Hand-over after visiting two small Pilates studios and a furniture dealer. They want a full-size Pilates reformer that looks like good furniture and can stand in a living room. I expect 300 a year.

**Use**
- Users weigh up to 140 kg. They lie, sit and stand on the carriage, and also stand on a fixed place at the foot end.
- Carriage travel: at least 700 mm.
- Resistance: no more than 15 N at rest on the lightest setting, at least 700 N at the end of travel on the heaviest, with 20 or more combinations. The user must be able to change worn resistance elements without tools.
- Footbar: at least seven positions, staying locked under an 800 N push.
- Hand pulls: height adjustable by at least 200 mm.
- People do let the carriage go. It must survive that from any point, at any resistance.
- The studios run six hours a day.

**Room**
- It stands in a space 2.8 m long, footbar swing included, and rolls through an 850 mm doorway.
- One person moves it, so no more than 85 kg.
- Lying surface no higher than 470 mm, for older clients.
- Parquet floors, dry heated winters and damp summers, sweat and cleaning wipes.

**Must fit**
The studios own jump boards that drop into the frame at the foot end and hang on their shoulders. The part that drops in is 18 mm thick, 600 mm wide and 120 mm deep.

**Money and maker**
The dealer's price only works if our works cost stays below €1,900. The maker is a furniture workshop. There is no budget for moulds, and one joiner with a helper assembles each machine.

The designer's answer:

## What the brief loads

- **Body weight.** 140 kg is 1,373 N. I size for 1,570 N.
- **Push.** The brief asks for 800 N, but the heaviest setting below can reach about 850 N. The footbar gets 900 N and each shoulder rest 450 N.
- **Hand pull.** Someone riding the carriage pulls it with four rope parts, so 850 N means about 212 N in each rope and 425 N on each pulley. I use 450 N.

## Resistance inside an 85 kg machine

| Option | At the brief's limits | Verdict |
|---|---|---|
| Weights | 700 N needs 71 kg of iron | leaves 14 kg for the machine |
| Elastic cords | light and cheap | force drifts with age and sweat |
| Extension springs | six, in three strengths | chosen |

Two springs of each strength give 3 × 3 × 3 − 1 = 26 combinations. The rates are 0.06, 0.13 and 0.22 N/mm, with initial tensions of 10, 18 and 30 N. Measured inside its end loops, each is 545 mm long free and about 568 mm at rest on the nearest row of pegs.

- Lightest at rest: 10 + 0.06 × 23 = 11 N.
- All six after 800 mm: 2 × (58 + 0.41 × 823) = 791 N.
- On the farthest of three peg rows, 64 mm more stretch gives 843 N.

The heavy spring then carries 225 N. Its stress is 8 × 225 × 31.8 / (π × 3.2³) = 560 MPa before curvature correction, which calls for spring wire.

A ring at one end drops over a headed peg, and an open hook at the other sits in an eye bolt, so a spring changes by hand. Idle springs lie in a slotted acetal cradle under the carriage.

## A frame that is furniture

A steel frame would need cladding to look right, and it isn't this workshop's trade. I choose solid walnut boards, 32 × 135 mm, on L-shaped legs. With the whole user over one side board at mid-span, the moment is 1,570 × 2,020 / 4 = 793 N·m. Divided by 97,200 mm³, that is 8.2 MPa, against about 100 MPa bending strength for clear walnut. Each track hangs on eight 5 mm screws; their share under a loaded wheel has to be worked out.

Grain runs along every board. The cross boards therefore hold the distance between the tracks' ends through the seasons. How far the side boards bow in between, against the guide wheels' play, has to be measured; too much calls for a cross tie under the carriage. The legs are glued to the boards above only at their dowels, so they can swell under them.

An inner board 19 mm behind the foot board makes the jump board's slot, 606 mm wide and 135 mm deep.

## Rolling straight between wooden boards

Ball rails need straighter, more parallel seats than walnut keeps, and they strain the cost target. I use stock 30 × 50 × 4 mm aluminium box, hard anodised. Four load wheels run on top. Four guide wheels run on the upright faces with 0.3 mm of play each side, set through oversize axle holes. Once its four keepers are unbolted, the carriage lifts off for cleaning.

The chassis is welded aluminium: 100 × 50 × 5 mm channels and 40 mm cross members. The same sections in steel would add about 10 kg and take 77.3 kg past the limit.

The deck is 644 × 900 × 18 mm plywood. Load wheels sit 60 and 40 mm from its ends, to resist tipping.

The rails stop against 50 × 50 mm rubber buffers at home and rubber bushes at the head end, 800 mm apart in travel.

## Locking the footbar with one movement

Two loose pins would need both hands and could be left half in. Instead, each slotted arm slides on its pivot. A 12 mm pull along the arms lifts both lock pins out of their notches into an arc slot. Two springs pull them back, with 37 N each when locked.

With the bar upright, each arm carries 450 × 495 = 223 N·m:

- **Arm, 40 × 10 mm with a 14 mm slot:** 223,000 / 2,552 = 87 MPa, against about 210 MPa yield.
- **Lock pin, 85 mm from the pivot:** 2,620 N. Its hollow spigot bends at about 290 MPa, so it is hardened alloy steel.
- **Wood:** four 12 mm pins behind each index plate, on a 55 mm radius, take 1,010 N each. Over 12 × 26 mm of walnut that is 3.2 MPa, against about 7 MPa across the grain. Two through screws only clamp the plate.

These sums put the push at mid-bar. Near one end, one arm takes up to twice as much: the wood then reaches about 6.5 MPa, which leaves too little margin and calls for more or thicker plate pins. The arm must be reworked for that load too, with the pivot bending the slot's sides.

When the bar leans to the foot end, a push also pulls along the arms, towards release. The two lowest notches on each side are therefore raked 18°, so that a load turning the bar down helps to draw the pin in.

## Hands, shoulders, standing and moving

Pulleys clamp in slotted risers and slide 248 mm. A row of holes would only give steps. Cam cleats set rope length.

Each shoulder rest is a padded beech block on a 60 × 6 mm steel angle. At the angle's bolt hole, 450 × 85 / 306 = 125 MPa, against 235 MPa yield.

The padded standing platform covers the pegs and hinges up to reach them.

Two 64 mm wheels hang 4 mm clear of the floor on the foot legs. They touch once the head end is raised about 185 mm.

## Pieces, materials and how they are made

| Pieces | Material | Process | What it asks |
|---|---|---|---|
| Boards, legs, risers, platform | walnut | sawn, routed or jig-drilled, oiled | grain lengthwise, rounded edges |
| Deck, pad boards | plywood | routed | stock thickness |
| Tracks, rails, cross members | aluminium 6063-T6 | sawn, drilled; tracks anodised, chassis welded and coated | one section throughout |
| Spring holder, rail ends | aluminium 5052 | cut plate, welded, coated | flat shapes |
| Anchor, shoulder angles, wheel brackets, keepers | steel S235 | laser, bent, powder coated | one thickness each |
| Index plates | stainless 420 | laser, milled, hardened | stock left for milling |
| Arms | stainless 304 | laser, milled, polished | flat profile |
| Pivots, lock pins | 42CrMo4 | turned, hardened, nickel plated | round stock |
| Glides, spring cradle | acetal | laser-cut; routed | sheet thickness |
| Covers | PU leather | cut, sewn, stretched | seams at corners |
| Floor pads | rubber | stamped | 3 mm sheet |

Nothing needs a mould. Wheels, buffers, hinges, cleats, pulley blocks, rope, hooks and fixings are bought. The spring maker must supply the initial tension, the coned ends and the 5 mm hook mouth.

## Building it with two people

1. Dowel and glue the boards; add legs, floor pads and fascia.
2. Glue in pivot bushes and plate pins. Fit the spring anchor, home buffers and tracks.
3. Add transport wheels, index plates, arms and footbar.
4. Build the carriage on the bench, lower it in and bolt on its keepers from below.
5. Thread each spring through the cradle, hook it in its eye and put its ring on a peg.
6. Fit platform, risers, pulleys, loops and foot strap; reeve the ropes.

## Check against the brief

| Target | Verdict |
|---|---|
| 140 kg user | side boards met by hand sum, and so is tipping when someone stands up to 60 mm outside the wheels; track screws to be worked out, wheels and platform to be tested |
| Travel 700 mm | met, 800 mm |
| 15 N / 700 N / 20 combinations | met, 11 N / 791 N / 26 |
| Tool-free change | met |
| Seven footbar positions | met, nine |
| Locked at 800 N | strength shown only for a push at mid-bar; holding **missed**, as friction alone keeps the pins in |
| Pull height 200 mm | met, 248 mm |
| Let go from any point | **missed** |
| Six hours a day | fatigue of the springs and their hooks to be worked out; wheels and bearings to be tested |
| 2.8 m space | met, 2,537 mm with the bar swung out |
| 850 mm doorway | met, 772 mm over the pivots |
| 85 kg, one person | 77.3 kg as drawn; shock absorbers and catches must fit in the other 7.7 kg; handling to be tested |
| 470 mm lying height | met, 415 mm; 423 mm at the flat headrest |
| Jump board | met, slot 19 × 606 × 135 mm |
| Floor, seasons, sweat, wipes | rubber pads and free-swelling legs provided; finishes, and the rubber for stains on parquet, to be tested |
| €1,900 | not costed; stock tracks, bought wheels and mould-free parts serve it; parts and labour must be priced before release |
| 300 a year, joiner and helper | not shown; hours per machine to be worked out |

**Letting go.** On the nearest pegs, all six springs release (135 + 791) / 2 × 0.8 = 370 J from full travel; on the farthest, about 410 J. I estimate the home buffers take about 130 J, enough for all six from roughly 400 mm. Softer, longer buffers would cost travel. Hydraulic shock absorbers sized for the 410 J must replace them; their stroke, their force on the anchor and the keepers, and the speed at which an empty carriage meets them have to be worked out. They may take at most 60 mm of travel, where the lightest setting reaches 10 + 0.06 × 83 = 15 N at rest; the springs' tolerance has to come off that stroke.

**Footbar release.** There is no second catch. At 34° towards the foot end the notches are straight. A 900 N push leaves 215 N per arm for friction to hold, a coefficient of about 0.1 at the pin. At 51° towards the head end a level push turns the bar up, and the rake then works towards release. Both need testing before anything else. Each arm must get a self-closing catch that blocks its lift until a hand frees it, which costs the release in one movement and takes both hands after all. Where it sits, how each hand reaches it and how it holds those 215 N have to be worked out. The milled clearances also leave a little play at the bar.

**Tipping.** Someone standing on the carriage's foot edge tips it with 1,570 × 60 = 94 N·m. Its own weight holds it down with only about 100 N·m, so a jolt would lift it. Four keepers of 50 × 5 mm steel, bolted to the chassis, therefore reach under the tracks with 1 mm of play. Even without that weight, the two at the head end would share 94 / 0.765 = 123 N. Each can take 800 N: 800 × 37 / 153 = 193 MPa at its bolt holes, against 235 MPa yield. The home buffers push below the carriage's centre of mass, so a hard stop kicks its head end up against the keepers too.

**Next.** The model that follows has neither the shock absorbers nor the footbar's catches yet; both must be made and tested before release.

design.py (build123d, millimetres) builds the pieces and their assembly, and ends with product, the parts list, where each made piece names the folder of its shop programs. Its other words: bodies: what moves as one, the first standing still; joins: how the copies of a body hold; joints: a tree, each at 0 in the pose drawn; after: joints that move first; holds_by: the pair that keeps a setting, or hand, or load; stops: copies that meet at the end of a range; couples: gears, screws, belts and cables; springs: their two ends; cables: drawn only; order: each copy with the way it comes from, and how far; show: about six seconds of the product at work; comes_out: pulls right out; carries: the load of its use; yearly: how many are made in a year; spec: the ratings, loads, sizes and flows of such a product. Part 1 of 3:

FILE: design.py
"""Walnut Pilates reformer. x across, y from the foot end to the head end, z up from the floor."""

from math import asin, degrees

from build123d import *


# Frame
LENGTH, WIDTH, HEIGHT = 2280, 670, 340
BOARD_T, BOARD_H, EDGE_R, CORNER_R = 32, 135, 2, 12
OUTER, INNER, LEG_TOP = WIDTH / 2, WIDTH / 2 - BOARD_T, HEIGHT - BOARD_H
SIDE_LEG_W, END_LEG_W, SOLE_T, SOLE_INSET, SOLE_R = 130, 138, 3, 3, 9
FASCIA_W, FASCIA_H, FASCIA_T = 540, 102, 22
DOWEL_D, DOWEL_L, DOWEL_IN_FACE, DOWEL_ROOM = 10, 50, 20, 2
BOARD_DOWELS_Z, LEG_DOWELS_Z = (238, 275, 312), (50, 150)
SIDE_DOWELS_Y, END_DOWELS_X = (40, 100), (190, 255)
JUMP_SLOT, INNER_BOARD_T = 19, 22  # slot for a jump board behind the foot board
WELL_Y = BOARD_T + JUMP_SLOT + INNER_BOARD_T
CROSS_Y = (BOARD_T / 2, WELL_Y - INNER_BOARD_T / 2, LENGTH - BOARD_T / 2)  # foot, inner and head board
INSERT_D, INSERT_L, INSERT_HOLE, INSERT_DEPTH = 10, 20, 8.5, 23  # screw-in M6 insert
M6_CLEAR, M8_CLEAR, M10_CLEAR, M6_SINK, BAR_SINK, WASHER_T = 6.6, 9, 10.5, 13.5, 22.5, 1.6
BIG_WASHER_D, BIG_WASHER_T, WIDE_WASHER_D = 24, 2, 18
PILOT4, CLEAR4, PILOT5, CLEAR5, SINK5, PILOT_DEPTH = 2.8, 4.5, 3.5, 5.5, 10, 27  # for wood screws of 4 and 5
PILOT6 = 4.2  # for coach screws of 6

# Chassis and wheels
CHASSIS_Y, RAIL_L, RAIL_H, RAIL_W, RAIL_T, RAIL_X = 650, 832, 100, 50, 5, 266
CROSS_TUBE, CROSS_WALL, CROSS_TUBE_Y, VENT_D = 40, 3, 800, 5
END_W, END_H, END_T, END_Z = 56, 50, 6, 275  # plates on the rails' ends, which meet the buffers
LOAD_D, GUIDE_D, WHEEL_W, RACE_D, BEARING_W, RACE_W, AXLE_D = 72, 64, 24, 22, 7, 20, 8  # wheels on 608 bearings
LOAD_Y_OFF, GUIDE_Y_OFF, GUIDE_PLAY, GUIDE_HOLE = 400, 295, 0.3, 10
SPACER_D, SPACER_L, AXLE_HOLE = 16, 10, 8.5
NOSE_D, NOSE_L = 12, 1.5  # the spacer bears on the inner ring of a 608 only
DECK_W, DECK_L, DECK_T, DECK_R, DECK_Y, DECK_Z = 644, 900, 18, 18, 190, 364
DECK_TOP, RAIL_Z = DECK_Z + DECK_T, DECK_Z - RAIL_H
DECK_BOLTS_Y = (-240, 0, 240)
KEEPER_T, KEEPER_W, KEEPER_FOOT, KEEPER_LIP, KEEPER_R, KEEPER_PLAY = 5, 50, 40, 27, 5, 1  # they reach under the tracks, so that the carriage can't tip
KEEPER_Y_OFF, KEEPER_BOLT_X, KEEPER_PITCH = 365, 20, 28
KEEPER_BOLTS_Y = [k * (KEEPER_Y_OFF + s * KEEPER_PITCH / 2) for k in (-1, 1) for s in (-1, 1)]

# Tracks
TRAVEL, BUFFER_D, BUFFER_CORE_D, BUFFER_L, BUFFER_END, BUFFER_Z = 800, 32, 16, 25, 21, 267  # stops at the head end
HOME_D, HOME_L, HOME_BASE_T, HOME_STUD = 50, 50, 3, 28  # buffers at the foot end, squeezed along their axis by a carriage that is let go
HOME_PLATE_W, HOME_PLATE_H, HOME_PLATE_T, HOME_PLATE_Z = 90, 66, 8, 271  # carry them on the anchor
NUT_BLOCK_T, NUT_BLOCK_W = 20, 40  # in the tracks' ends, tapped for the buffers
TRACK_W, TRACK_H, TRACK_WALL, TRACK_TOP, TRACK_START = 30, 50, 4, 283, 201
TRACK_SCREW_COUNT, TRACK_SCREW_PITCH, TRACK_SCREW_Z, DRIVER_HOLE = 8, 220, 269, 12
HOME_X, HOME_Y = RAIL_X - RAIL_W / 2, CHASSIS_Y - RAIL_L / 2 - END_T
BUFFER_Y = CHASSIS_Y + RAIL_L / 2 + END_T + TRAVEL + BUFFER_D / 2
TRACK_L = BUFFER_Y + BUFFER_END - TRACK_START
TRACK_Y = TRACK_START + TRACK_L / 2
TRACK_SCREWS_Y = [(i - (TRACK_SCREW_COUNT - 1) / 2) * TRACK_SCREW_PITCH for i in range(TRACK_SCREW_COUNT)]
LOAD_Z, GUIDE_X = TRACK_TOP + LOAD_D / 2, INNER - TRACK_W - GUIDE_PLAY - GUIDE_D / 2

# Springs and their anchor
SPRING_SIZES = {"Light spring": (2, 24, 10), "Medium spring": (2.6, 29, 18), "Heavy spring": (3.2, 35, 30)}  # wire, outside, initial tension in N; 0.06, 0.13 and 0.22 N/mm
SPRING_LOOP = 10  # each end is coned down to a loop of this bore; at the foot end the spring maker closes it round the ring
SPRING_MOUTH = 5  # at the carriage the loop is an open hook, which drops into its eye bolt with this mouth toward the floor
SPRING_FREE, SPRING_PITCH = 545, 60
SPRINGS_X = [(i - 2.5) * SPRING_PITCH for i in range(6)]
SPRING_AT = {name: (SPRINGS_X[i], SPRINGS_X[-1 - i]) for i, name in enumerate(SPRING_SIZES)}
ANCHOR_T, TREAD, RISE, ANCHOR_Z, PEG_BACK = 4, 32, 32, 244, 14  # ANCHOR_Z is the top of the lowest tread
CHEEK_L, CHEEK_H, CHEEK_Z = 112, 116, 274
ANCHOR_Y, CHEEK_Y = HOME_Y - HOME_L - HOME_PLATE_T, WELL_Y + CHEEK_L / 2  # the cheeks butt against the inner board
PACKING = WASHER_T  # washers behind the cheeks take up what the welded anchor and the frame are off
ANCHOR_W = 2 * (INNER - PACKING - ANCHOR_T)
CHEEK_SCREWS = [(y, z) for y in (-43, 43) for z in (-47, 47)]
PEG_NECK, PEG_HEAD, PEG_H, PEG_HEAD_T = 11, 18, 12, 5
WIRE_D, RING_BORE, RING_L, EYE_BORE, EYE_OFF, EYE_SHANK, HOOK_IN = 4, 22, 22, 10, 11, 16, 1.7  # pear rings and eye bolts that the springs hook in
HOLDER_W, HOLDER_T, HOLDER_WEB, WELD_LAND = 360, 6, 13, 10
CRADLE_FLOOR, CRADLE_ROOF = 44, 68  # under and over the springs' line: idle springs lie in the slots, hooked ones stay clear as they sag
CRADLE_Y, CRADLE_T, CRADLE_SLOT_W, CRADLE_WEB, CRADLE_EDGE_R, CRADLE_BOLT_X = 385, 10, 40, 12, 4, 120  # an idle spring's overhang balances its span, so that it stays in
CROSS_Z = DECK_Z - RAIL_T - CROSS_TUBE / 2
PEGS = [(x, -row * TREAD - PEG_BACK, row * RISE) for row in range(3) for x in SPRINGS_X]
RING_Y, SPRING_Z = ANCHOR_Y - PEG_BACK + (RING_BORE - PEG_NECK) / 2, ANCHOR_Z + WIRE_D / 2
SPRING_Y, HOLDER_Y = RING_Y + RING_L + EYE_BORE / 2 - HOOK_IN, CROSS_TUBE_Y - CROSS_TUBE / 2 - HOLDER_T
SPRING_L, HOLDER_TOP = HOLDER_Y - EYE_OFF - EYE_BORE / 2 + HOOK_IN - SPRING_Y, DECK_Z - RAIL_T - WELD_LAND - SPRING_Z

# Upholstery: width, length, corner radius and board thickness of each pad
PAD_BOARD_T, HEAD_BOARD_T, COVER_T, WRAP, WRAP_R = 12, 18, 1, 18, 6
SEAM_Z, REST_SEAM_X, SEAM_W, SEAM_DEPTH = 26, 42, 1, 0.4  # seam allowances are turned in
PAD_H, PAD_EDGE_R = 33, 13
PLATFORM_L, PLATFORM_T, PLATFORM_R, PLATFORM_Y, PLATFORM_GAP = 180, 18, 16, 75, 14
CARRIAGE_PAD, PLATFORM_PAD, HEAD_PAD = (DECK_W, 735, DECK_R, PAD_BOARD_T), (WIDTH, PLATFORM_L, PLATFORM_R, PAD_BOARD_T), (220, 250, 20, HEAD_BOARD_T)
PAD_Y, PLATFORM_Z = DECK_Y + CARRIAGE_PAD[1] / 2, HEIGHT + PLATFORM_GAP
PAD_SCREWS = [(x, y) for x in (-190, 190) for y in (-320, 0, 320)]
PLATFORM_SCREWS = [(x, y) for x in (-270, 270) for y in (-55, 55)]
PAD_SCREW_SUNK, PAD_SCREW_SINK = 2, 12
FEET = [(x, y) for x in (-INNER - BOARD_T / 2, INNER + BOARD_T / 2) for y in (-40, 55)]
FEET += [(x, CROSS_Y[1] - PLATFORM_Y) for x in (-100, 100)]  # on the inner board
FLAP_X, FLAP_L, FLAP_W, FLAP_T, FLAP_PIN, FLAP_SCREW_PITCH = 190, 100, 38, 3, 7, 35  # the platform's hinges, in the gap under it
FLAP_Y, FLAP_Z = PLATFORM_Y - PLATFORM_L / 2 + PLATFORM_GAP / 2, HEIGHT + PLATFORM_GAP / 2  # upright, its edge stands on the fascia
FLAP_SCREWS = [(x + k * FLAP_SCREW_PITCH, CROSS_Y[0]) for x in (-FLAP_X, FLAP_X) for k in (-1, 0, 1)]

# Headrest
HINGE_Y, HINGE_L, LEAF_W, LEAF_T, KNUCKLE_D = 936, 150, 36, 2, 10
HINGE_SCREWS_X, HINGE_SCREW_Y, HEAD_GAP = (-55, 0, 55), 28, 8
HEAD_LIFT = 35  # degrees, until its pad meets the carriage's
HEAD_Y, HEAD_Z, HINGE_Z = HINGE_Y + 2 + HEAD_PAD[1] / 2, DECK_TOP + HEAD_GAP, DECK_TOP - LEAF_T + KNUCKLE_D / 2
STAY_D, STAY_W, STAY_L, STAY_END, STAY_R, STAY_Y = 6, 90, 60, 28, 8, 1066
SADDLE_X, SADDLE_W, SADDLE_SCREW_Y, SADDLE_T = 58.8, 14, 13, 1.8
STAY_Z = HEAD_Z - STAY_D / 2 - 0.1
GROOVES_Y, GROOVE_W, GROOVE_DEPTH = (1018, 1051), 14, 5  # the stay drops plumb into the second; wide enough for its legs to lean in the first

# Shoulder rests, posts and cleats
REST_X, REST_Y, REST_W, REST_D, REST_H, REST_TOP_R, REST_EDGE_R = 162, 945, 88, 72, 176, 31, 11
CORE_W, CORE_D, CORE_H, CORE_PILOT = 64, 45, 135, 30
ANGLE_W, ANGLE_T, ANGLE_R, ANGLE_H, ANGLE_L, ANGLE_BOLT = 60, 6, 8, 125, 69, 22  # steel angle behind each rest, bolted through the deck
ANGLE_SCREWS = [(x, z) for x in (-15, 15) for z in (40, 105)]
POST_Y, POST_D, POST_H, POST_THREAD = 1070, 20, 100, 20
ANGLE_BOLTS_Y = (REST_Y + REST_D + ANGLE_BOLT, POST_Y)
ROPE_X, ROPE_D, CLEAT_Y, FAIRLEADS_Y = 278, 8, 1048, (985, 1073)  # the fairlead on the pulley's side holds the rope down in the cams
ROPE_HOLE_X, ROPE_HOLE_Y, ROPE_HOLE = 185, 934, 12  # the tail hangs inside the rails, clear of the wheels
CLEAT_SCREW_X, CLEAT_H, FAIRLEAD_T = 19, 22, 5

# Footbar
PIVOT_Y, PIVOT_Z, LEAN = 329, 312, 34
PLATE_R, PLATE_TOP, PLATE_T, PLATE_SCREW = 97, 20, 6, (87, 10)
PLATE_BOLT_HOLE, NUT_POCKET_D, NUT_POCKET_DEPTH = 8, 20, 13  # the two screws go through the board and only clamp
KEY_D, KEY_L, KEY_HOLE, KEY_IN, KEY_FLOOR_R, KEY_R, KEY_ANGLES = 12, 30, 12.1, 4, 0.5, 55, (-70, -25, 25, 70)  # pins in the plate's back take its moment into the middle of the board
PIN_NOSE, ARC_R, ARC_W, LOCK_R, NOTCH_W, NOTCH_STEP, MOUTH_R = 10, 73, 11, 85, 10.2, 17, 1.5
NOTCH_RAKES = (-18, -18, 0, 0, 0, 0, 0, 18, 18)
LIFT = LOCK_R - ARC_R
ARM_W, ARM_T, ARM_L, ARM_PLAY = 40, 10, 495, 0.3
SLOT_W, JOURNAL_PLAY, SLOT_Y, GLIDE_SCREW_Y = 14, 0.08, (-20, 38), 66
ARM_HOLES_Y, ARM_HOLE_D, ARM_SLIT_Y, ARM_SLIT_W = (122, 189, 211), 6.5, (134, 177), 4
ARM_EYE_X, ARM_EYE_Y, ARM_EYE_W = -9, (135, 141), 5
GLIDE_T, GLIDE_TOP, GLIDE_PLAY, NYLON_T = 6, 88, 0.5, 2.5
PIVOT_STEPS, PIVOT_SOCKET, SOCKET_DEPTH = ((28, 3), (24, 12), (18, 11)), 8, 6
PIVOT_D, PIVOT_SHANK, PIVOT_THREAD = 10, 37, 17  # its lock nut sets the arm's end play, whatever the stock's thickness
BUSH_D, BUSH_PLAY, BUSH_BORE, BUSH_DEPTH = 30, 0.1, 24, 16  # steel bush through the board, counterbored for that nut
COLLAR_D, COLLAR_T, SPIGOT_D, PIN_SPIGOT, PIN_L, PIN_THREAD = 18, 5.5, 9.85, 9.5, 11.5, 11
LOCK_SPRING_D, LOCK_SPRING_WIRE, LOCK_SPRING_FREE, LOCK_SPRING_TENSION = 12, 1.4, 45, 10  # 1.8 N/mm: 37 N locked, 59 N lifted
SPRING_PIN_D, SPRING_PIN_L, SPRING_PIN_NECK, SPRING_PIN_Y = 5, 10, 3.6, 12.5  # the spring hooks on this pin in the glide and on the screw in the arm
COIL_ROOM, COIL_Y, COIL_DEPTH, HOOK_DEPTH, LOCK_SPRING_Z = 13, (18, 61), 7.5, 2.5, 1  # it lies half in the glide and half in the arm's back
LOCK_SPRING_Y = SPRING_PIN_Y - (SPRING_PIN_NECK + LOCK_SPRING_WIRE) / 2
LOCK_SPRING_L = GLIDE_SCREW_Y + (6 + LOCK_SPRING_WIRE) / 2 - LOCK_SPRING_Y
ARM_X = OUTER + PLATE_T + ARM_PLAY + GLIDE_T
JOURNAL_L = 2 * ARM_PLAY + GLIDE_T + ARM_T + NYLON_T
BAR_D, CAP_D, CAP_T = 50, 44, 8
TUBE_D, TUBE_WALL, PLUG_D, PLUG_L = 32, 2, 27.8, 25
BAR_L = 2 * (ARM_X - CAP_T)

# Risers and pulleys
RISER_X, RISER_W, RISER_T, RISER_R, RISER_TOP = 238, 65, 30, 3, 693
RISER_FOOT = 60
RISER_SLOT_W, RISER_SLOT_Z = 6.5, (383, 675)
RISER_SCREWS, RISER_BOLT_Z = ((-13, 298), (13, 298)), 99
OVAL_W, OVAL_H, OVAL_T, OVAL_SCREW_Y, PULLEY_Z = 33, 57, 6, 20, 653
KNOB_ON = 12  # thread in the knob
SHEAVE_D, SHEAVE_W, SHEAVE_ROOT, KNUCKLE_Z, FORK_L, DROOP = 44, 22, 30, 33, 56, 8

# Webbing
WEB_W, WEB_T, LAYER, EYE, SEWN = 38, 1.5, 1.6, 2.7, 60
LOOP_L, LOOP_TILT, LOOP_RING_L, RING_R = 330, 3, 34, 5
HOOK_L, HOOK_R, CLAMP_L, CLAMP_TILT = 46, 8, 130, 12
STRAP_X, STRAP_Z, STRAP_L, STRAP_ANGLE, STRAP_RING_L = 233, 294, 110, 28, 16
DISC_D, DISC_T, BACK_D, BACK_T = 50, 12, 54, 3
STRAP_BUSH_D, STRAP_BUSH_L, STRAP_END = 12, 5, 24  # the screw clamps the discs on a bush
EYELET_D, EYELET_HOLE, EYELET_T = 24, 13.5, 0.5
SLEEVE_D, SLEEVE_WALL, SLEEVE_R, SLEEVE_ANGLE, SLEEVE_Z = 20, 5, 1700, 9.6, 170
CORD_D, CORD_HOLE, CORD_ANGLE, KNOT_ANGLE = 8, 9, 11.05, 30
FERRULE_D, FERRULE_L, FERRULE_BAND, FERRULE_BORE, FERRULE_SOCKET, FERRULE_R = 24, 27, 11, 20.2, 8, 4

# Transport wheels
CASTOR_D, CASTOR_Z, CASTOR_Y = 64, 36, 45
BRACKET_T, BRACKET_R, BRACKET_H, BRACKET_FOOT, BRACKET_X, BRACKET_HOLE_X, BRACKET_HOLE_Z = 3, 8, 50, 33, 250, 19, 11

SIDES = (-1, 1)
X, Y, Z = Vector(1, 0, 0), Vector(0, 1, 0), Vector(0, 0, 1)
BASE = (Align.CENTER, Align.CENTER, Align.MIN)
BELOW = (Align.CENTER, Align.CENTER, Align.MAX)


def at(point, axis=Z):
    """A place whose z runs along the axis."""
    return Location(Plane(point, x_dir=Y * axis.X if axis.X else X, z_dir=axis))


def drill(spots, along, d, depth, sink=0):
    """Holes from the spots along a direction; sink is a 90 degree countersink's diameter."""
    with Locations(*[at(spot, along) for spot in spots]):
        Cylinder(d / 2, depth, align=BASE, mode=Mode.SUBTRACT)
        if sink:
            Cone(sink / 2, d / 2, (sink - d) / 2, align=BASE, mode=Mode.SUBTRACT)


def turned(*profile):
    """A solid of revolution about z from (radius, z) corners."""
    with BuildPart() as part:
        with BuildSketch(Plane.XZ):
            Polygon(*profile, align=None)
        revolve(axis=Axis.Z)
    return part.part


def ring(outside, bore, length):
    with BuildPart() as part:
        with BuildSketch():
            Circle(outside / 2)
            if bore:
                Circle(bore / 2, mode=Mode.SUBTRACT)
        extrude(amount=length)
    return part.part


def centre_line(corners, radii):
    with BuildLine() as line:
        FilletPolyline(*corners, radius=radii)
    return line.wire()


def strip(line, thickness, width):
    """Sheet or webbing folded along a centre line in the xy plane, its width along z."""
    left, right = (line.offset_2d(thickness / 2, side=side, closed=False) for side in (Side.LEFT, Side.RIGHT))
    ends = [Edge.make_line(line @ u + (line % u).cross(Z) * thickness / 2, line @ u - (line % u).cross(Z) * thickness / 2) for u in (0, 1)]
    with BuildPart() as part:
        extrude(Face(Wire([*left.edges(), *right.edges(), *ends])), width / 2, both=True)
    return part.part


def wire_form(path, d, bore=0):
    with BuildPart() as part:
        with BuildSketch(Plane(path @ 0, z_dir=path % 0)):
            Circle(d / 2)
            if bore:
                Circle(bore / 2, mode=Mode.SUBTRACT)
        sweep(path=path)
    return part.part


# ---------------------------------------------------------------- frame
FACE_HOLE, END_HOLE, EDGE_HOLE = (depth + DOWEL_ROOM for depth in (DOWEL_IN_FACE, DOWEL_L - DOWEL_IN_FACE, DOWEL_L / 2))
SIDE_DOWELS = [y for d in SIDE_DOWELS_Y for y in (d, LENGTH - d)]
PLATE_SCREWS = [(s * PLATE_SCREW[0], PLATE_SCREW[1]) for s in SIDES]
KEYS = [tuple((-Y * KEY_R).rotate(Axis.Z, angle))[:2] for angle in KEY_ANGLES]


def make_right_side_board():
    with BuildPart() as part:
        with BuildSketch(Plane.XZ), Locations((-BOARD_T / 2, HEIGHT - BOARD_H / 2)):
            RectangleRounded(BOARD_T, BOARD_H, EDGE_R)
        extrude(amount=-LENGTH)
        with BuildSketch(), Locations((-OUTER, LENGTH / 2)):
            RectangleRounded(WIDTH, LENGTH, CORNER_R)
        extrude(amount=HEIGHT, mode=Mode.INTERSECT)
        drill([(-BOARD_T, y, z) for y in CROSS_Y for z in BOARD_DOWELS_Z], X, DOWEL_D, FACE_HOLE)
        drill([(-BOARD_T / 2, y, LEG_TOP) for y in SIDE_DOWELS], Z, DOWEL_D, EDGE_HOLE)
        drill([(-BOARD_T, TRACK_Y + y, TRACK_SCREW_Z) for y in TRACK_SCREWS_Y], X, PILOT5, PILOT_DEPTH)
        drill([(-BOARD_T, CHEEK_Y + y, CHEEK_Z + z) for y, z in CHEEK_SCREWS], X, PILOT6, PILOT_DEPTH)
        drill([(-BOARD_T, PIVOT_Y, PIVOT_Z)], X, BUSH_D, BOARD_T)
        for d, depth in ((PLATE_BOLT_HOLE, BOARD_T), (NUT_POCKET_D, NUT_POCKET_DEPTH)):
            drill([(-BOARD_T, PIVOT_Y + y, PIVOT_Z + z) for y, z in PLATE_SCREWS], X, d, depth)
        drill([(0, PIVOT_Y + y, PIVOT_Z + z) for y, z in KEYS], -X, KEY_HOLE, KEY_L - KEY_IN + 0.5)
    return part.part


def make_left_side_board():
    return mirror(make_right_side_board(), Plane.YZ)


def cross_board(thickness):
    with BuildPart() as part:
        with BuildSketch(Plane.YZ), Locations((0, HEIGHT - BOARD_H / 2)):
            RectangleRounded(thickness, BOARD_H, EDGE_R)
        extrude(amount=INNER, both=True)
        for s in SIDES:
            drill([(s * INNER, 0, z) for z in BOARD_DOWELS_Z], -s * X, DOWEL_D, END_HOLE)
    return part.part

def make_inner_board():
    return cross_board(INNER_BOARD_T)


def end_board(spots, d, depth):
    with BuildPart() as part:
        add(cross_board(BOARD_T))
        drill([(s * x, 0, LEG_TOP) for s in SIDES for x in END_DOWELS_X], Z, DOWEL_D, EDGE_HOLE)
        drill([(s * x, -BOARD_T / 2, z) for s in SIDES for x, z in spots], Y, d, depth)
    return part.part


def make_foot_board():
    with BuildPart() as part:
        add(end_board([(STRAP_X, STRAP_Z)], INSERT_HOLE, INSERT_DEPTH))
        drill([(x, 0, HEIGHT) for x, _ in FLAP_SCREWS], -Z, PILOT5, PILOT_DEPTH + 2)
    return part.part


def make_head_board():
    return end_board([(RISER_X + x, z) for x, z in RISER_SCREWS], M6_CLEAR, BOARD_T)

def make_right_side_leg():
    with BuildPart() as part:
        with BuildSketch(Plane.XY.offset(SOLE_T)):
            with Locations((-BOARD_T / 2, SIDE_LEG_W / 2)):
                RectangleRounded(BOARD_T, SIDE_LEG_W, EDGE_R)
            with Locations((-OUTER, LENGTH / 2)):
                RectangleRounded(WIDTH, LENGTH, CORNER_R, mode=Mode.INTERSECT)
        extrude(amount=LEG_TOP - SOLE_T)
        drill([(-BOARD_T, BOARD_T / 2, z) for z in LEG_DOWELS_Z], X, DOWEL_D, FACE_HOLE)
        drill([(-BOARD_T / 2, y, LEG_TOP) for y in SIDE_DOWELS_Y], -Z, DOWEL_D, EDGE_HOLE)
    return part.part


def make_left_side_leg():
    return mirror(make_right_side_leg(), Plane.YZ)


def end_leg(bolts):
    """x = 0 is the edge that meets the side leg."""
    with BuildPart() as part:
        with BuildSketch(Plane.XY.offset(SOLE_T)), Locations((-END_LEG_W / 2, 0)):
            RectangleRounded(END_LEG_W, BOARD_T, EDGE_R)
        extrude(amount=LEG_TOP - SOLE_T)
        drill([(0, 0, z) for z in LEG_DOWELS_Z], -X, DOWEL_D, END_HOLE)
        drill([(x - INNER, 0, LEG_TOP) for x in END_DOWELS_X], -Z, DOWEL_D, EDGE_HOLE)
        drill([(x - INNER, -BOARD_T / 2, z) for x, z in bolts], Y, M6_CLEAR, BOARD_T)
    return part.part


BRACKET_BOLTS = [(BRACKET_X - BRACKET_HOLE_X, CASTOR_Z + s * BRACKET_HOLE_Z) for s in SIDES]


def make_foot_leg():
    return end_leg(BRACKET_BOLTS)


def make_head_leg():
    return end_leg([(RISER_X, RISER_BOLT_Z)])


def sole_corners():
    """The origin is the frame's corner."""
    near, wide, side, end = SOLE_INSET, BOARD_T - SOLE_INSET, SIDE_LEG_W - SOLE_INSET, BOARD_T + END_LEG_W - SOLE_INSET
    return (near, near), (end, near), (end, wide), (wide, wide), (wide, side), (near, side)


def make_sole():
    with BuildPart() as part:
        with BuildSketch():
            Polygon(*sole_corners(), align=None)
            fillet(vertices(), SOLE_R)
        extrude(amount=SOLE_T / 2, both=True)
    return part.part


def make_fascia():
    with BuildPart() as part:
        with BuildSketch(Plane.YZ), Locations((-FASCIA_T / 2, HEIGHT - FASCIA_H / 2)):
            RectangleRounded(FASCIA_T, FASCIA_H, EDGE_R)
        extrude(amount=FASCIA_W / 2, both=True)
        drill([(s * STRAP_X, -FASCIA_T, STRAP_Z) for s in SIDES], Y, M6_CLEAR, FASCIA_T)
    return part.part


def make_riser():
    """Lying flat: y is the height above the floor, z = 0 the face against the frame."""
    with BuildPart() as part:
        with BuildSketch():
            with Locations((0, RISER_TOP - RISER_W / 2)):
                Circle(RISER_W / 2)
                Rectangle(RISER_W, RISER_TOP - RISER_W / 2 - RISER_FOOT, align=(Align.CENTER, Align.MAX))
        extrude(amount=-RISER_T)
        fillet([e for e in edges() if e.center().Y > RISER_FOOT + 1 and e.bounding_box().size.Z < 1], RISER_R)
        with BuildSketch(), Locations((0, sum(RISER_SLOT_Z) / 2)):
            SlotOverall(RISER_SLOT_Z[1] - RISER_SLOT_Z[0], RISER_SLOT_W, rotation=90)
        extrude(amount=-RISER_T, mode=Mode.SUBTRACT)
        drill([*RISER_SCREWS, (0, RISER_BOLT_Z)], -Z, INSERT_HOLE, INSERT_DEPTH)
    return part.part


def make_track():
    """x = 0 lies on the side board; the wheels run on the top and on the far face."""
    with BuildPart() as part:
        with BuildSketch(Plane.XZ), Locations((-TRACK_W / 2, TRACK_TOP - TRACK_H / 2)):
            Rectangle(TRACK_W, TRACK_H)
            Rectangle(TRACK_W - 2 * TRACK_WALL, TRACK_H - 2 * TRACK_WALL, mode=Mode.SUBTRACT)
        extrude(amount=TRACK_L / 2, both=True)
        drill([(-TRACK_W, y, TRACK_SCREW_Z) for y in TRACK_SCREWS_Y], X, DRIVER_HOLE, TRACK_WALL)
        drill([(-TRACK_WALL, y, TRACK_SCREW_Z) for y in TRACK_SCREWS_Y], X, CLEAR5, TRACK_WALL, sink=SINK5)
        drill([(-TRACK_W, s * (BUFFER_Y - TRACK_Y), BUFFER_Z) for s in SIDES], X, M10_CLEAR, TRACK_WALL)  # at both ends, so that it serves either side
    return part.part


def make_nut_block():
    """z = 0 lies on the inside of the track's running wall."""
    with BuildPart() as part:
        with Locations((0, TRACK_TOP - TRACK_H / 2 - BUFFER_Z)):
            Box(NUT_BLOCK_W, NUT_BLOCK_W, NUT_BLOCK_T, align=BELOW)
        drill([(0, 0)], -Z, 10, NUT_BLOCK_T)
    return part.part


def anchor_line():
    """The three treads seen from the side: x forward, y up."""
    corners = [(-(row + end) * TREAD, row * RISE - ANCHOR_T / 2) for row in range(3) for end in (0, 1)]
    return centre_line(corners, 1.5 * ANCHOR_T)


def make_anchor():
    with BuildPart() as part:
        add(Plane.YZ * strip(anchor_line(), ANCHOR_T, ANCHOR_W))
        drill(PEGS, -Z, M6_CLEAR, ANCHOR_T)
    return part.part


def make_anchor_cheek():
    with BuildPart() as part:
        with BuildSketch():
            RectangleRounded(CHEEK_L, CHEEK_H, 8)
        extrude(amount=ANCHOR_T)
        drill(CHEEK_SCREWS, Z, M6_CLEAR, ANCHOR_T)
    return part.part


def make_home_plate():
    """Welded to the anchor's front edge and to a cheek; the origin is on the buffer's axis."""
    with BuildPart() as part:
        with BuildSketch(), Locations((ANCHOR_W / 2 - HOME_X - HOME_PLATE_W / 2, HOME_PLATE_Z - END_Z)):
            RectangleRounded(HOME_PLATE_W, HOME_PLATE_H, 2)
        extrude(amount=HOME_PLATE_T / 2, both=True)
        drill([(0, 0, HOME_PLATE_T / 2)], -Z, 10, HOME_PLATE_T)
    return part.part


def make_peg():
    with BuildPart() as part:
        Cylinder(PEG_NECK / 2, PEG_H, align=BASE)
        with Locations((0, 0, PEG_H)):
            Cylinder(PEG_HEAD / 2, PEG_HEAD_T, align=BELOW)
        chamfer(edges().group_by(Axis.Z)[-1], 0.5)
        drill([(0, 0, PEG_H)], -Z, M6_CLEAR, PEG_H, sink=M6_SINK)
    return part.part


def make_spring(name):
    wire, outside, _ = SPRING_SIZES[name]
    return ring(outside, outside - 2 * wire, SPRING_L)


def bracket_line():
    return centre_line([(-BRACKET_FOOT, BRACKET_T / 2), (-BRACKET_T / 2, BRACKET_T / 2), (-BRACKET_T / 2, CASTOR_Y + BRACKET_H / 2)], 1.5 * BRACKET_T)


def make_wheel_bracket():
    """The foot lies on y = 0, the wheel runs outside x = 0."""
    with BuildPart() as part:
        add(strip(bracket_line(), BRACKET_T, BRACKET_H))
        fillet(edges().filter_by(Axis.Y).group_by(Axis.X)[0], BRACKET_R)
        with BuildSketch(Plane.YZ):
            SlotCenterToCenter(2 * CASTOR_Y, BRACKET_H)
        extrude(amount=-BRACKET_FOOT, mode=Mode.INTERSECT)
        drill([(-BRACKET_HOLE_X, 0, s * BRACKET_HOLE_Z) for s in SIDES], Y, M6_CLEAR, BRACKET_T)
        drill([(0, CASTOR_Y, 0)], -X, M6_CLEAR, BRACKET_T)
    return part.part


# ---------------------------------------------------------------- carriage
def make_rail():
    """x = 0 is the back of the channel, whose flanges point inward."""
    with BuildPart() as part:
        with BuildSketch(Plane.XZ), Locations((0, RAIL_Z + RAIL_H / 2)):
            Rectangle(RAIL_W, RAIL_H, align=(Align.MIN, Align.CENTER))
            with Locations((RAIL_T, 0)):
                Rectangle(RAIL_W, RAIL_H - 2 * RAIL_T, align=(Align.MIN, Align.CENTER), mode=Mode.SUBTRACT)
        extrude(amount=RAIL_L / 2, both=True)
        drill([(0, s * LOAD_Y_OFF, LOAD_Z) for s in SIDES], X, AXLE_HOLE, RAIL_T)
        drill([(RAIL_X - GUIDE_X, s * GUIDE_Y_OFF, RAIL_Z) for s in SIDES], Z, GUIDE_HOLE, RAIL_T)  # oversize, to set the side play
        drill([(RAIL_W / 2, y, DECK_Z) for y in DECK_BOLTS_Y], -Z, M6_CLEAR, RAIL_T)
        drill([(KEEPER_BOLT_X, y, RAIL_Z) for y in KEEPER_BOLTS_Y], Z, M6_CLEAR, RAIL_T)
    return part.part


def make_cross_tube():
    with BuildPart() as part:
        with BuildSketch(Plane.YZ):
            Rectangle(CROSS_TUBE, CROSS_TUBE)
            Rectangle(CROSS_TUBE - 2 * CROSS_WALL, CROSS_TUBE - 2 * CROSS_WALL, mode=Mode.SUBTRACT)
        extrude(amount=RAIL_X - RAIL_T, both=True)
        drill([(0, 0, -CROSS_TUBE / 2)], Z, VENT_D, CROSS_WALL)  # vent for welding
    return part.part


def make_cradle_bar():
    """A channel, with the cradle's nuts inside; z = 0 is its back."""
    with BuildPart() as part:
        with BuildSketch(Plane.YZ):
            Rectangle(CROSS_TUBE, CROSS_TUBE, align=(Align.CENTER, Align.MIN))
            with Locations((0, CROSS_WALL)):
                Rectangle(CROSS_TUBE - 2 * CROSS_WALL, CROSS_TUBE, align=(Align.CENTER, Align.MIN), mode=Mode.SUBTRACT)
        extrude(amount=RAIL_X - RAIL_T, both=True)
        drill([(s * CRADLE_BOLT_X, 0) for s in SIDES], Z, M6_CLEAR, CROSS_WALL)
    return part.part


def make_rail_end():
    with BuildPart() as part:
        with BuildSketch():
            RectangleRounded(END_W, END_H, 4)
        extrude(amount=END_T / 2, both=True)
    return part.part


def keeper_line():
    """Seen along the track: x = 0 is the rail's back, y = 0 its underside."""
    lip = TRACK_TOP - TRACK_H - KEEPER_PLAY - RAIL_Z - KEEPER_T / 2
    return centre_line([(-KEEPER_FOOT, -KEEPER_T / 2), (-KEEPER_T / 2, -KEEPER_T / 2), (-KEEPER_T / 2, lip), (KEEPER_LIP, lip)], 1.5 * KEEPER_T)


def make_keeper():
    with BuildPart() as part:
        add(strip(keeper_line(), KEEPER_T, KEEPER_W))
        fillet(edges().filter_by(Axis.Y).group_by(Axis.X)[0] + edges().filter_by(Axis.Y).group_by(Axis.X)[-1], KEEPER_R)
        drill([(-KEEPER_BOLT_X, 0, s * KEEPER_PITCH / 2) for s in SIDES], -Y, M6_CLEAR, KEEPER_T)
    return part.part


def make_spring_holder():
    """y = 0 is the line of the springs."""
    with BuildPart() as part:
        with BuildSketch():
            with Locations((0, (HOLDER_TOP - HOLDER_WEB) / 2)):
                RectangleRounded(HOLDER_W, HOLDER_TOP + HOLDER_WEB, 8)
            with Locations(*[(x, 0) for x in SPRINGS_X]):
                Circle(M6_CLEAR / 2, mode=Mode.SUBTRACT)
        extrude(amount=HOLDER_T)
    return part.part


def make_spring_cradle():
    """y = 0 is the line of the springs."""
    top, bottom = CROSS_Z + CROSS_TUBE / 2 - SPRING_Z, CRADLE_FLOOR + CRADLE_WEB
    with BuildPart() as part:
        with BuildSketch():
            with Locations((0, (top - bottom) / 2)):
                RectangleRounded(2 * SPRINGS_X[-1] + CRADLE_SLOT_W + 2 * CRADLE_WEB, top + bottom, 8)
            with Locations(*[(x, (CRADLE_ROOF - CRADLE_FLOOR) / 2) for x in SPRINGS_X]):
                SlotOverall(CRADLE_ROOF + CRADLE_FLOOR, CRADLE_SLOT_W, rotation=90, mode=Mode.SUBTRACT)
        extrude(amount=CRADLE_T)
        fillet([edge for face in faces().filter_by(Plane.XY) for wire in face.inner_wires() for edge in wire.edges()], CRADLE_EDGE_R)
        drill([(s * CRADLE_BOLT_X, CROSS_Z - SPRING_Z) for s in SIDES], Z, M6_CLEAR, CRADLE_T)
    return part.part


def make_spacer():
    with BuildPart() as part:
        Cylinder(SPACER_D / 2, SPACER_L - NOSE_L, align=BASE)
        Cylinder(NOSE_D / 2, SPACER_L, align=BASE)
        drill([(0, 0)], Z, AXLE_HOLE, SPACER_L)
    return part.part


DECK_BOLTS = [(s * (RAIL_X - RAIL_W / 2), CHASSIS_Y + y) for s in SIDES for y in DECK_BOLTS_Y]
CLEATS, FAIRLEADS = ([(s * ROPE_X, y) for s in SIDES for y in rows] for rows in ([CLEAT_Y], FAIRLEADS_Y))
CLEAT_SCREWS, FAIRLEAD_SCREWS = ([(x + s * CLEAT_SCREW_X, y) for x, y in spots for s in SIDES] for spots in (CLEATS, FAIRLEADS))
HINGE_RECESS = (HINGE_L + 12, LEAF_W + KNUCKLE_D + 2)


def make_deck():
    with BuildPart() as part:
        with BuildSketch(), Locations((0, DECK_Y + DECK_L / 2)):
            RectangleRounded(DECK_W, DECK_L, DECK_R)
        extrude(amount=DECK_T)
        fillet(edges().group_by(Axis.Z)[-1], EDGE_R)
        with BuildSketch(Plane.XY.offset(DECK_T)), Locations((0, HINGE_Y - (LEAF_W - KNUCKLE_D) / 2)):
            RectangleRounded(*HINGE_RECESS, 5)
        extrude(amount=-LEAF_T, mode=Mode.SUBTRACT)
        with BuildSketch(Plane.XY.offset(DECK_T)), Locations(*[(0, y) for y in GROOVES_Y]):
            SlotCenterToCenter(STAY_W + STAY_D, GROOVE_W)
        extrude(amount=-GROOVE_DEPTH, mode=Mode.SUBTRACT)
        drill([(x, y, DECK_T) for x, y in DECK_BOLTS], -Z, M6_CLEAR, DECK_T, sink=M6_SINK)
        drill([(x, PAD_Y + y) for x, y in PAD_SCREWS], Z, CLEAR4, DECK_T, sink=PAD_SCREW_SINK)
        drill([(s * REST_X, y) for s in SIDES for y in ANGLE_BOLTS_Y], Z, M8_CLEAR, DECK_T)
        drill([(s * ROPE_HOLE_X, ROPE_HOLE_Y) for s in SIDES], Z, ROPE_HOLE, DECK_T)
        drill([(x, y, DECK_T) for x, y in CLEAT_SCREWS + FAIRLEAD_SCREWS], -Z, PILOT5, DECK_T)
        drill([(x, HINGE_Y - HINGE_SCREW_Y, DECK_T) for x in HINGE_SCREWS_X], -Z, PILOT4, DECK_T)
    return part.part


def pad_board(pad, pilots):
    """Rebated underneath for the cover, which is wrapped round it, glued and stapled."""
    width, length, corner, thickness = pad
    with BuildPart() as part:
        with BuildSketch(Plane.XY.offset(COVER_T)):
            RectangleRounded(width - 2 * COVER_T, length - 2 * COVER_T, corner - COVER_T)
        extrude(amount=thickness - COVER_T)
        with BuildSketch():
            RectangleRounded(width - 2 * WRAP, length - 2 * WRAP, WRAP_R)
        extrude(amount=COVER_T)
        drill(pilots, Z, PILOT4, thickness - 3)
    return part.part


def cushion(pad, inset, bottom):
    width, length, corner, _ = pad
    with BuildPart() as part:
        with BuildSketch(Plane.XY.offset(bottom)):
            RectangleRounded(width - 2 * inset, length - 2 * inset, corner - inset)
        extrude(amount=PAD_H - inset - bottom)
        fillet(edges().group_by(Axis.Z)[-1], PAD_EDGE_R - inset)
    return part.part


def cover(pad):
    with BuildPart() as part:
        add(cushion(pad, 0, 0))
        add(cushion(pad, COVER_T, COVER_T), mode=Mode.SUBTRACT)
        with BuildSketch():
            RectangleRounded(pad[0] - 2 * WRAP, pad[1] - 2 * WRAP, WRAP_R)
        extrude(amount=COVER_T, mode=Mode.SUBTRACT)
    return part.part


def sewn_cover(pad, ends=False):
    """With a seam up each corner and, if ends, one across each end."""
    width, length, corner, _ = pad
    with BuildPart() as seams:
        with Locations(*[Location((s * (width / 2 - corner), k * (length / 2 - corner), COVER_T), (0, 0, k * (90 - 45 * s))) for s in SIDES for k in SIDES]):
            Box(2 * corner, SEAM_W, SEAM_Z - COVER_T, align=(Align.MIN, Align.CENTER, Align.MIN))
        if ends:
            with Locations(*[(0, k * length / 2, SEAM_Z) for k in SIDES]):
                Box(width, corner, SEAM_W)
        add(cushion(pad, SEAM_DEPTH, 0), mode=Mode.SUBTRACT)
    return cover(pad) - seams.part


LEAF_SCREWS = [(x, HINGE_Y + HINGE_SCREW_Y) for x in HINGE_SCREWS_X]
SADDLE_SCREWS = [(s * SADDLE_X, STAY_Y + k * SADDLE_SCREW_Y) for s in SIDES for k in SIDES]


def make_carriage_pad_board():
    return pad_board(CARRIAGE_PAD, PAD_SCREWS)


def make_platform_pad_board():
    return pad_board(PLATFORM_PAD, PLATFORM_SCREWS)


def make_headrest_board():
    return pad_board(HEAD_PAD, [(x, y - HEAD_Y) for x, y in LEAF_SCREWS + SADDLE_SCREWS])


def make_carriage_foam():
    return cushion(CARRIAGE_PAD, COVER_T, PAD_BOARD_T)


def make_platform_foam():
    return cushion(PLATFORM_PAD, COVER_T, PAD_BOARD_T)


def make_headrest_foam():
    return cushion(HEAD_PAD, COVER_T, HEAD_BOARD_T)


def make_carriage_cover():
    return sewn_cover(CARRIAGE_PAD, ends=True)


def make_platform_cover():
    return split(cover(PLATFORM_PAD), Plane.XY.offset(SEAM_Z), Keep.TOP)

def make_platform_border():
    return split(sewn_cover(PLATFORM_PAD), Plane.XY.offset(SEAM_Z), Keep.BOTTOM)


def make_headrest_cover():
    return cover(HEAD_PAD)


def stay_line():
    w = STAY_W / 2
    return centre_line([(-w - STAY_END, 0), (-w, 0), (-w, -STAY_L), (w, -STAY_L), (w, 0), (w + STAY_END, 0)], STAY_R)


def make_headrest_stay():
    return wire_form(stay_line(), STAY_D)


def rest_block(inset):
    """y = 0 is the face that the shoulder meets."""
    with BuildPart() as part:
        with BuildSketch(Plane.YZ):
            with Locations((REST_D / 2, REST_H / 2)):
                Rectangle(REST_D - 2 * inset, REST_H - 2 * inset)
            fillet(vertices().group_by(Axis.Y)[-1], REST_TOP_R - inset)
        extrude(amount=REST_W / 2 - inset, both=True)
        fillet([e for e in edges() if e.center().Z > 2 and e.bounding_box().size.X < 1], REST_EDGE_R - inset)
    return part.part


def make_shoulder_core():
    with BuildPart() as part:
        with Locations((0, REST_D - COVER_T - CORE_D / 2, COVER_T)):
            Box(CORE_W, CORE_D, CORE_H, align=BASE)
        drill([(x, REST_D - COVER_T, z) for x, z in ANGLE_SCREWS], -Y, PILOT5, CORE_PILOT)
    return part.part


def angle_line():
    """Seen from the side: up the rest's back, and along the deck to the loop post."""
    back = REST_D + ANGLE_T / 2
    return centre_line([(back, ANGLE_H), (back, ANGLE_T / 2), (REST_D + ANGLE_L, ANGLE_T / 2)], ANGLE_R + ANGLE_T / 2)


def make_shoulder_angle():
    with BuildPart() as part:
        add(Plane.YZ * strip(angle_line(), ANGLE_T, ANGLE_W))
        fillet(edges().filter_by(Axis.Y).group_by(Axis.Z)[-1] + edges().filter_by(Axis.Z).group_by(Axis.Y)[-1], ANGLE_R)
        drill([(x, REST_D + ANGLE_T, z) for x, z in ANGLE_SCREWS], -Y, CLEAR5, ANGLE_T, sink=SINK5)
        drill([(0, y - REST_Y) for y in ANGLE_BOLTS_Y], Z, M8_CLEAR, ANGLE_T)
    return part.part

def core_pocket():
    """Open at the back and below, and longer than the core by its corner radius."""
    with BuildSketch(Plane.XZ.offset(COVER_T - REST_D)) as outline, Locations((0, COVER_T + CORE_H / 2)):
        RectangleRounded(CORE_W, CORE_H + 14, 7)
    return outline.sketch


def make_shoulder_foam():
    with BuildPart() as part:
        add(rest_block(COVER_T))
        extrude(core_pocket(), CORE_D, mode=Mode.SUBTRACT)
    return part.part


def rest_cover():
    with BuildPart() as part:
        add(rest_block(0))
        add(rest_block(COVER_T), mode=Mode.SUBTRACT)
        with BuildSketch(), Locations((0, REST_D / 2)):
            RectangleRounded(REST_W - 2 * WRAP, REST_D - 2 * WRAP, WRAP_R)
        extrude(amount=COVER_T, mode=Mode.SUBTRACT)
    return part.part


def make_shoulder_cover():
    with BuildPart() as part:
        add(rest_cover())
        Box(2 * REST_SEAM_X, 2 * REST_D, 2 * REST_H, mode=Mode.INTERSECT)
    return part.part


def make_shoulder_panel():
    return split(rest_cover(), Plane.YZ.offset(REST_SEAM_X), Keep.TOP)


def make_loop_post():
    with BuildPart() as part:
        Cylinder(POST_D / 2, POST_H, align=BASE)
        fillet(edges().group_by(Axis.Z)[-1], EDGE_R)
        drill([(0, 0)], Z, 8, POST_THREAD)
        drill([(0, 0)], Z, 6.8, POST_THREAD + 5)
    return part.part


def make_platform_board():
    with BuildPart() as part:
        with BuildSketch():
            RectangleRounded(WIDTH, PLATFORM_L, PLATFORM_R)
        extrude(amount=PLATFORM_T)
        fillet(edges().group_by(Axis.Z)[0], EDGE_R)
        drill(PLATFORM_SCREWS, Z, CLEAR4, PLATFORM_T, sink=PAD_SCREW_SINK)
        drill([(x, y - PLATFORM_Y) for x, y in FLAP_SCREWS], Z, PILOT5, PLATFORM_T)
    return part.part


# ---------------------------------------------------------------- footbar
def make_index_plate():
    with BuildPart() as part:
        with BuildSketch():
            Circle(PLATE_R)
            split(bisect_by=Plane.XZ)
            Rectangle(2 * PLATE_R, PLATE_TOP, align=(Align.CENTER, Align.MIN))
            fillet(vertices().group_by(Axis.Y)[-1], 6)
            SlotArc(Edge.make_circle(ARC_R, start_angle=180, end_angle=360), ARC_W, mode=Mode.SUBTRACT)
            seat = LOCK_R - (NOTCH_W - PIN_NOSE) / 2
            with Locations(*[Rot(0, 0, (i - len(NOTCH_RAKES) // 2) * NOTCH_STEP) * Pos(0, -seat) * Rot(0, 0, rake) for i, rake in enumerate(NOTCH_RAKES)]):
                Circle(NOTCH_W / 2, mode=Mode.SUBTRACT)
                Rectangle(NOTCH_W, LIFT, align=(Align.CENTER, Align.MIN), mode=Mode.SUBTRACT)
            fillet([v for v in vertices() if abs(Vector(v).length - ARC_R - ARC_W / 2) < 0.01 and v.Y < -ARC_W], MOUTH_R)
        extrude(amount=PLATE_T)
        drill([(0, 0)], Z, SLOT_W, PLATE_T)
        drill(KEYS, Z, KEY_HOLE, KEY_IN)
        fillet(edges().filter_by_position(Axis.Z, KEY_IN, KEY_IN), KEY_FLOOR_R)
        drill([(x, y, PLATE_T) for x, y in PLATE_SCREWS], -Z, M6_CLEAR, PLATE_T, sink=M6_SINK)
    return part.part


def slot(y0, y1, width, mode=Mode.SUBTRACT):
    """Along y, between the centres of its ends."""
    with Locations((0, (y0 + y1) / 2)):
        SlotCenterToCenter(y1 - y0, width, rotation=90, mode=mode)


def coil_window(end):
    with BuildSketch() as outline, Locations((0, (COIL_Y[0] + end) / 2)):
        RectangleRounded(COIL_ROOM, end - COIL_Y[0], 2.5)
    return outline.sketch


def make_arm():
    with BuildPart() as part:
        with BuildSketch():
            slot(-LOCK_R, ARM_L, ARM_W, Mode.ADD)
            slot(*SLOT_Y, SLOT_W)
            slot(*ARM_SLIT_Y, ARM_SLIT_W)
            with Locations((ARM_EYE_X, 0)):
                slot(*ARM_EYE_Y, ARM_EYE_W)
        extrude(amount=ARM_T)
        extrude(coil_window(COIL_Y[1]), COIL_DEPTH, mode=Mode.SUBTRACT)
        with BuildSketch():
            slot(SLOT_Y[1], GLIDE_SCREW_Y, COIL_ROOM, Mode.ADD)
        extrude(amount=HOOK_DEPTH, mode=Mode.SUBTRACT)
        drill([(0, -LOCK_R)], Z, PIN_NOSE, ARM_T)
        drill([(0, GLIDE_SCREW_Y)], Z, 6, ARM_T)
        drill([(0, y) for y in ARM_HOLES_Y], Z, ARM_HOLE_D, ARM_T)
        drill([(0, ARM_L, ARM_T)], -Z, M10_CLEAR, ARM_T, sink=BAR_SINK)
    return part.part


def make_glide():
    """Turns on the pivot behind the arm, whose lock pin slides in its lower slot."""
    with BuildPart() as part:
        with BuildSketch():
            slot(-LOCK_R, GLIDE_TOP - ARM_W / 2, ARM_W, Mode.ADD)
            slot(-LOCK_R - 1, -ARC_R, COLLAR_D + GLIDE_PLAY)
            add(coil_window(GLIDE_SCREW_Y + LIFT + 4), mode=Mode.SUBTRACT)
            Circle((SLOT_W + GLIDE_PLAY / 2) / 2, mode=Mode.SUBTRACT)
        extrude(amount=GLIDE_T)
        drill([(0, SPRING_PIN_Y)], Z, SPRING_PIN_D, GLIDE_T)
    return part.part


def make_pivot_bush():
    """z = 0 lies against the back of the index plate."""
    with BuildPart() as part:
        Cylinder((BUSH_D - BUSH_PLAY) / 2, BOARD_T, align=BELOW)
        chamfer(edges().group_by(Axis.Z)[-1], 1)
        drill([(0, 0)], -Z, SLOT_W, BOARD_T)
        drill([(0, 0, -BOARD_T)], Z, BUSH_BORE, BUSH_DEPTH)
    return part.part


def make_pivot():
    """z = 0 is the face of the index plate; the journal runs on through it into the bush."""
    with BuildPart() as part:
        Cylinder(PIVOT_D / 2, PIVOT_SHANK, align=BELOW)
        chamfer(edges().group_by(Axis.Z)[0], 1)
        with Locations((0, 0, JOURNAL_L)):
            Cylinder((SLOT_W - JOURNAL_PLAY) / 2, JOURNAL_L + PIVOT_SHANK - PIVOT_THREAD, align=BELOW)
        top = JOURNAL_L
        for d, length in PIVOT_STEPS:
            with Locations((0, 0, top)):
                Cylinder(d / 2, length, align=BASE)
            chamfer(edges().group_by(Axis.Z)[-1], 1)
            top += length
        with BuildSketch(Plane.XY.offset(top)):
            RegularPolygon(PIVOT_SOCKET / 2, 6, major_radius=False)
        extrude(amount=-SOCKET_DEPTH, mode=Mode.SUBTRACT)
        drill([(0, 0, top)], -Z, PIVOT_SOCKET, SOCKET_DEPTH + 3)
    return part.part


def make_lock_pin():
    """z = 0 is the inner face of the arm."""
    with BuildPart() as part:
        Cylinder(SPIGOT_D / 2, PIN_SPIGOT, align=BASE)
        Cylinder(PIN_NOSE / 2, PIN_L, align=BELOW)
        chamfer(edges().group_by(Axis.Z)[0], 0.5)
        Cylinder(COLLAR_D / 2, COLLAR_T, align=BELOW)
        drill([(0, 0, PIN_SPIGOT)], -Z, 6, PIN_THREAD)
        drill([(0, 0, PIN_SPIGOT)], -Z, 5, PIN_THREAD + 3)
    return part.part


def make_lock_spring():
    wire, bore = LOCK_SPRING_WIRE, LOCK_SPRING_D - 2 * LOCK_SPRING_WIRE
    with BuildPart() as part:
        with BuildSketch(Plane.XZ), Locations((0, LOCK_SPRING_L / 2)):
            SlotOverall(LOCK_SPRING_L, bore + wire, rotation=90)
            SlotOverall(LOCK_SPRING_L - wire, bore - wire, rotation=90, mode=Mode.SUBTRACT)
        extrude(amount=wire / 2, both=True)
        add(Pos(0, 0, bore) * ring(LOCK_SPRING_D, bore, LOCK_SPRING_L - 2 * bore))
    return part.part


def make_bar_tube():
    return ring(TUBE_D, TUBE_D - 2 * TUBE_WALL, BAR_L)


def make_bar_plug():
    return ring(PLUG_D, 10, PLUG_L)


def make_bar_foam():
    return ring(BAR_D - 2 * COVER_T, TUBE_D, BAR_L)


def make_bar_cover():
    return ring(BAR_D, BAR_D - 2 * COVER_T, BAR_L)


def make_bar_cap():
    with BuildPart() as part:
        Cylinder(CAP_D / 2, CAP_T, align=BASE)
        chamfer(edges().group_by(Axis.Z)[-1], 1)
        drill([(0, 0)], Z, M10_CLEAR, CAP_T)
    return part.part


# ---------------------------------------------------------------- ropes and straps
def make_oval_plate():
    with BuildPart() as part:
        with BuildSketch():
            SlotOverall(OVAL_H, OVAL_W, rotation=90)
        extrude(amount=OVAL_T)
        drill([(0, 0)], Z, 6, OVAL_T)
        drill([(0, s * OVAL_SCREW_Y) for s in SIDES], Z, 4, OVAL_T)
    return part.part


def loop_line():
    """Round the shoulder rest, whose face is y = 0; both ends lie in the tab."""
    wide, narrow = (REST_W + WEB_T) / 2, EYE - WEB_T
    half = [(narrow, LOOP_L - 8), (narrow, LOOP_L - SEWN - 5), (wide, REST_D - 8), (wide, -WEB_T / 2)]
    return centre_line(half + [(-x, y) for x, y in reversed(half)], [20, 20, REST_EDGE_R, REST_EDGE_R, 20, 20])


def make_hand_loop():
    return strip(loop_line(), WEB_T, WEB_W)


def tab_line():
    return centre_line([(-EYE, -SEWN), (-EYE, EYE), (EYE, EYE), (EYE, -SEWN)], EYE)


def make_loop_tab():
    return strip(tab_line(), WEB_T, WEB_W)


def strap_line():
    """From the fitting down, round the ring's bar and back, sewn to itself all along."""
    half = [(LAYER / 2, -STRAP_END), (LAYER / 2, STRAP_L - 12), (EYE, STRAP_L - 2), (EYE, STRAP_L + EYE)]
    return centre_line([(-x, y) for x, y in half] + half[::-1], [6, 6, EYE, EYE, 6, 6])
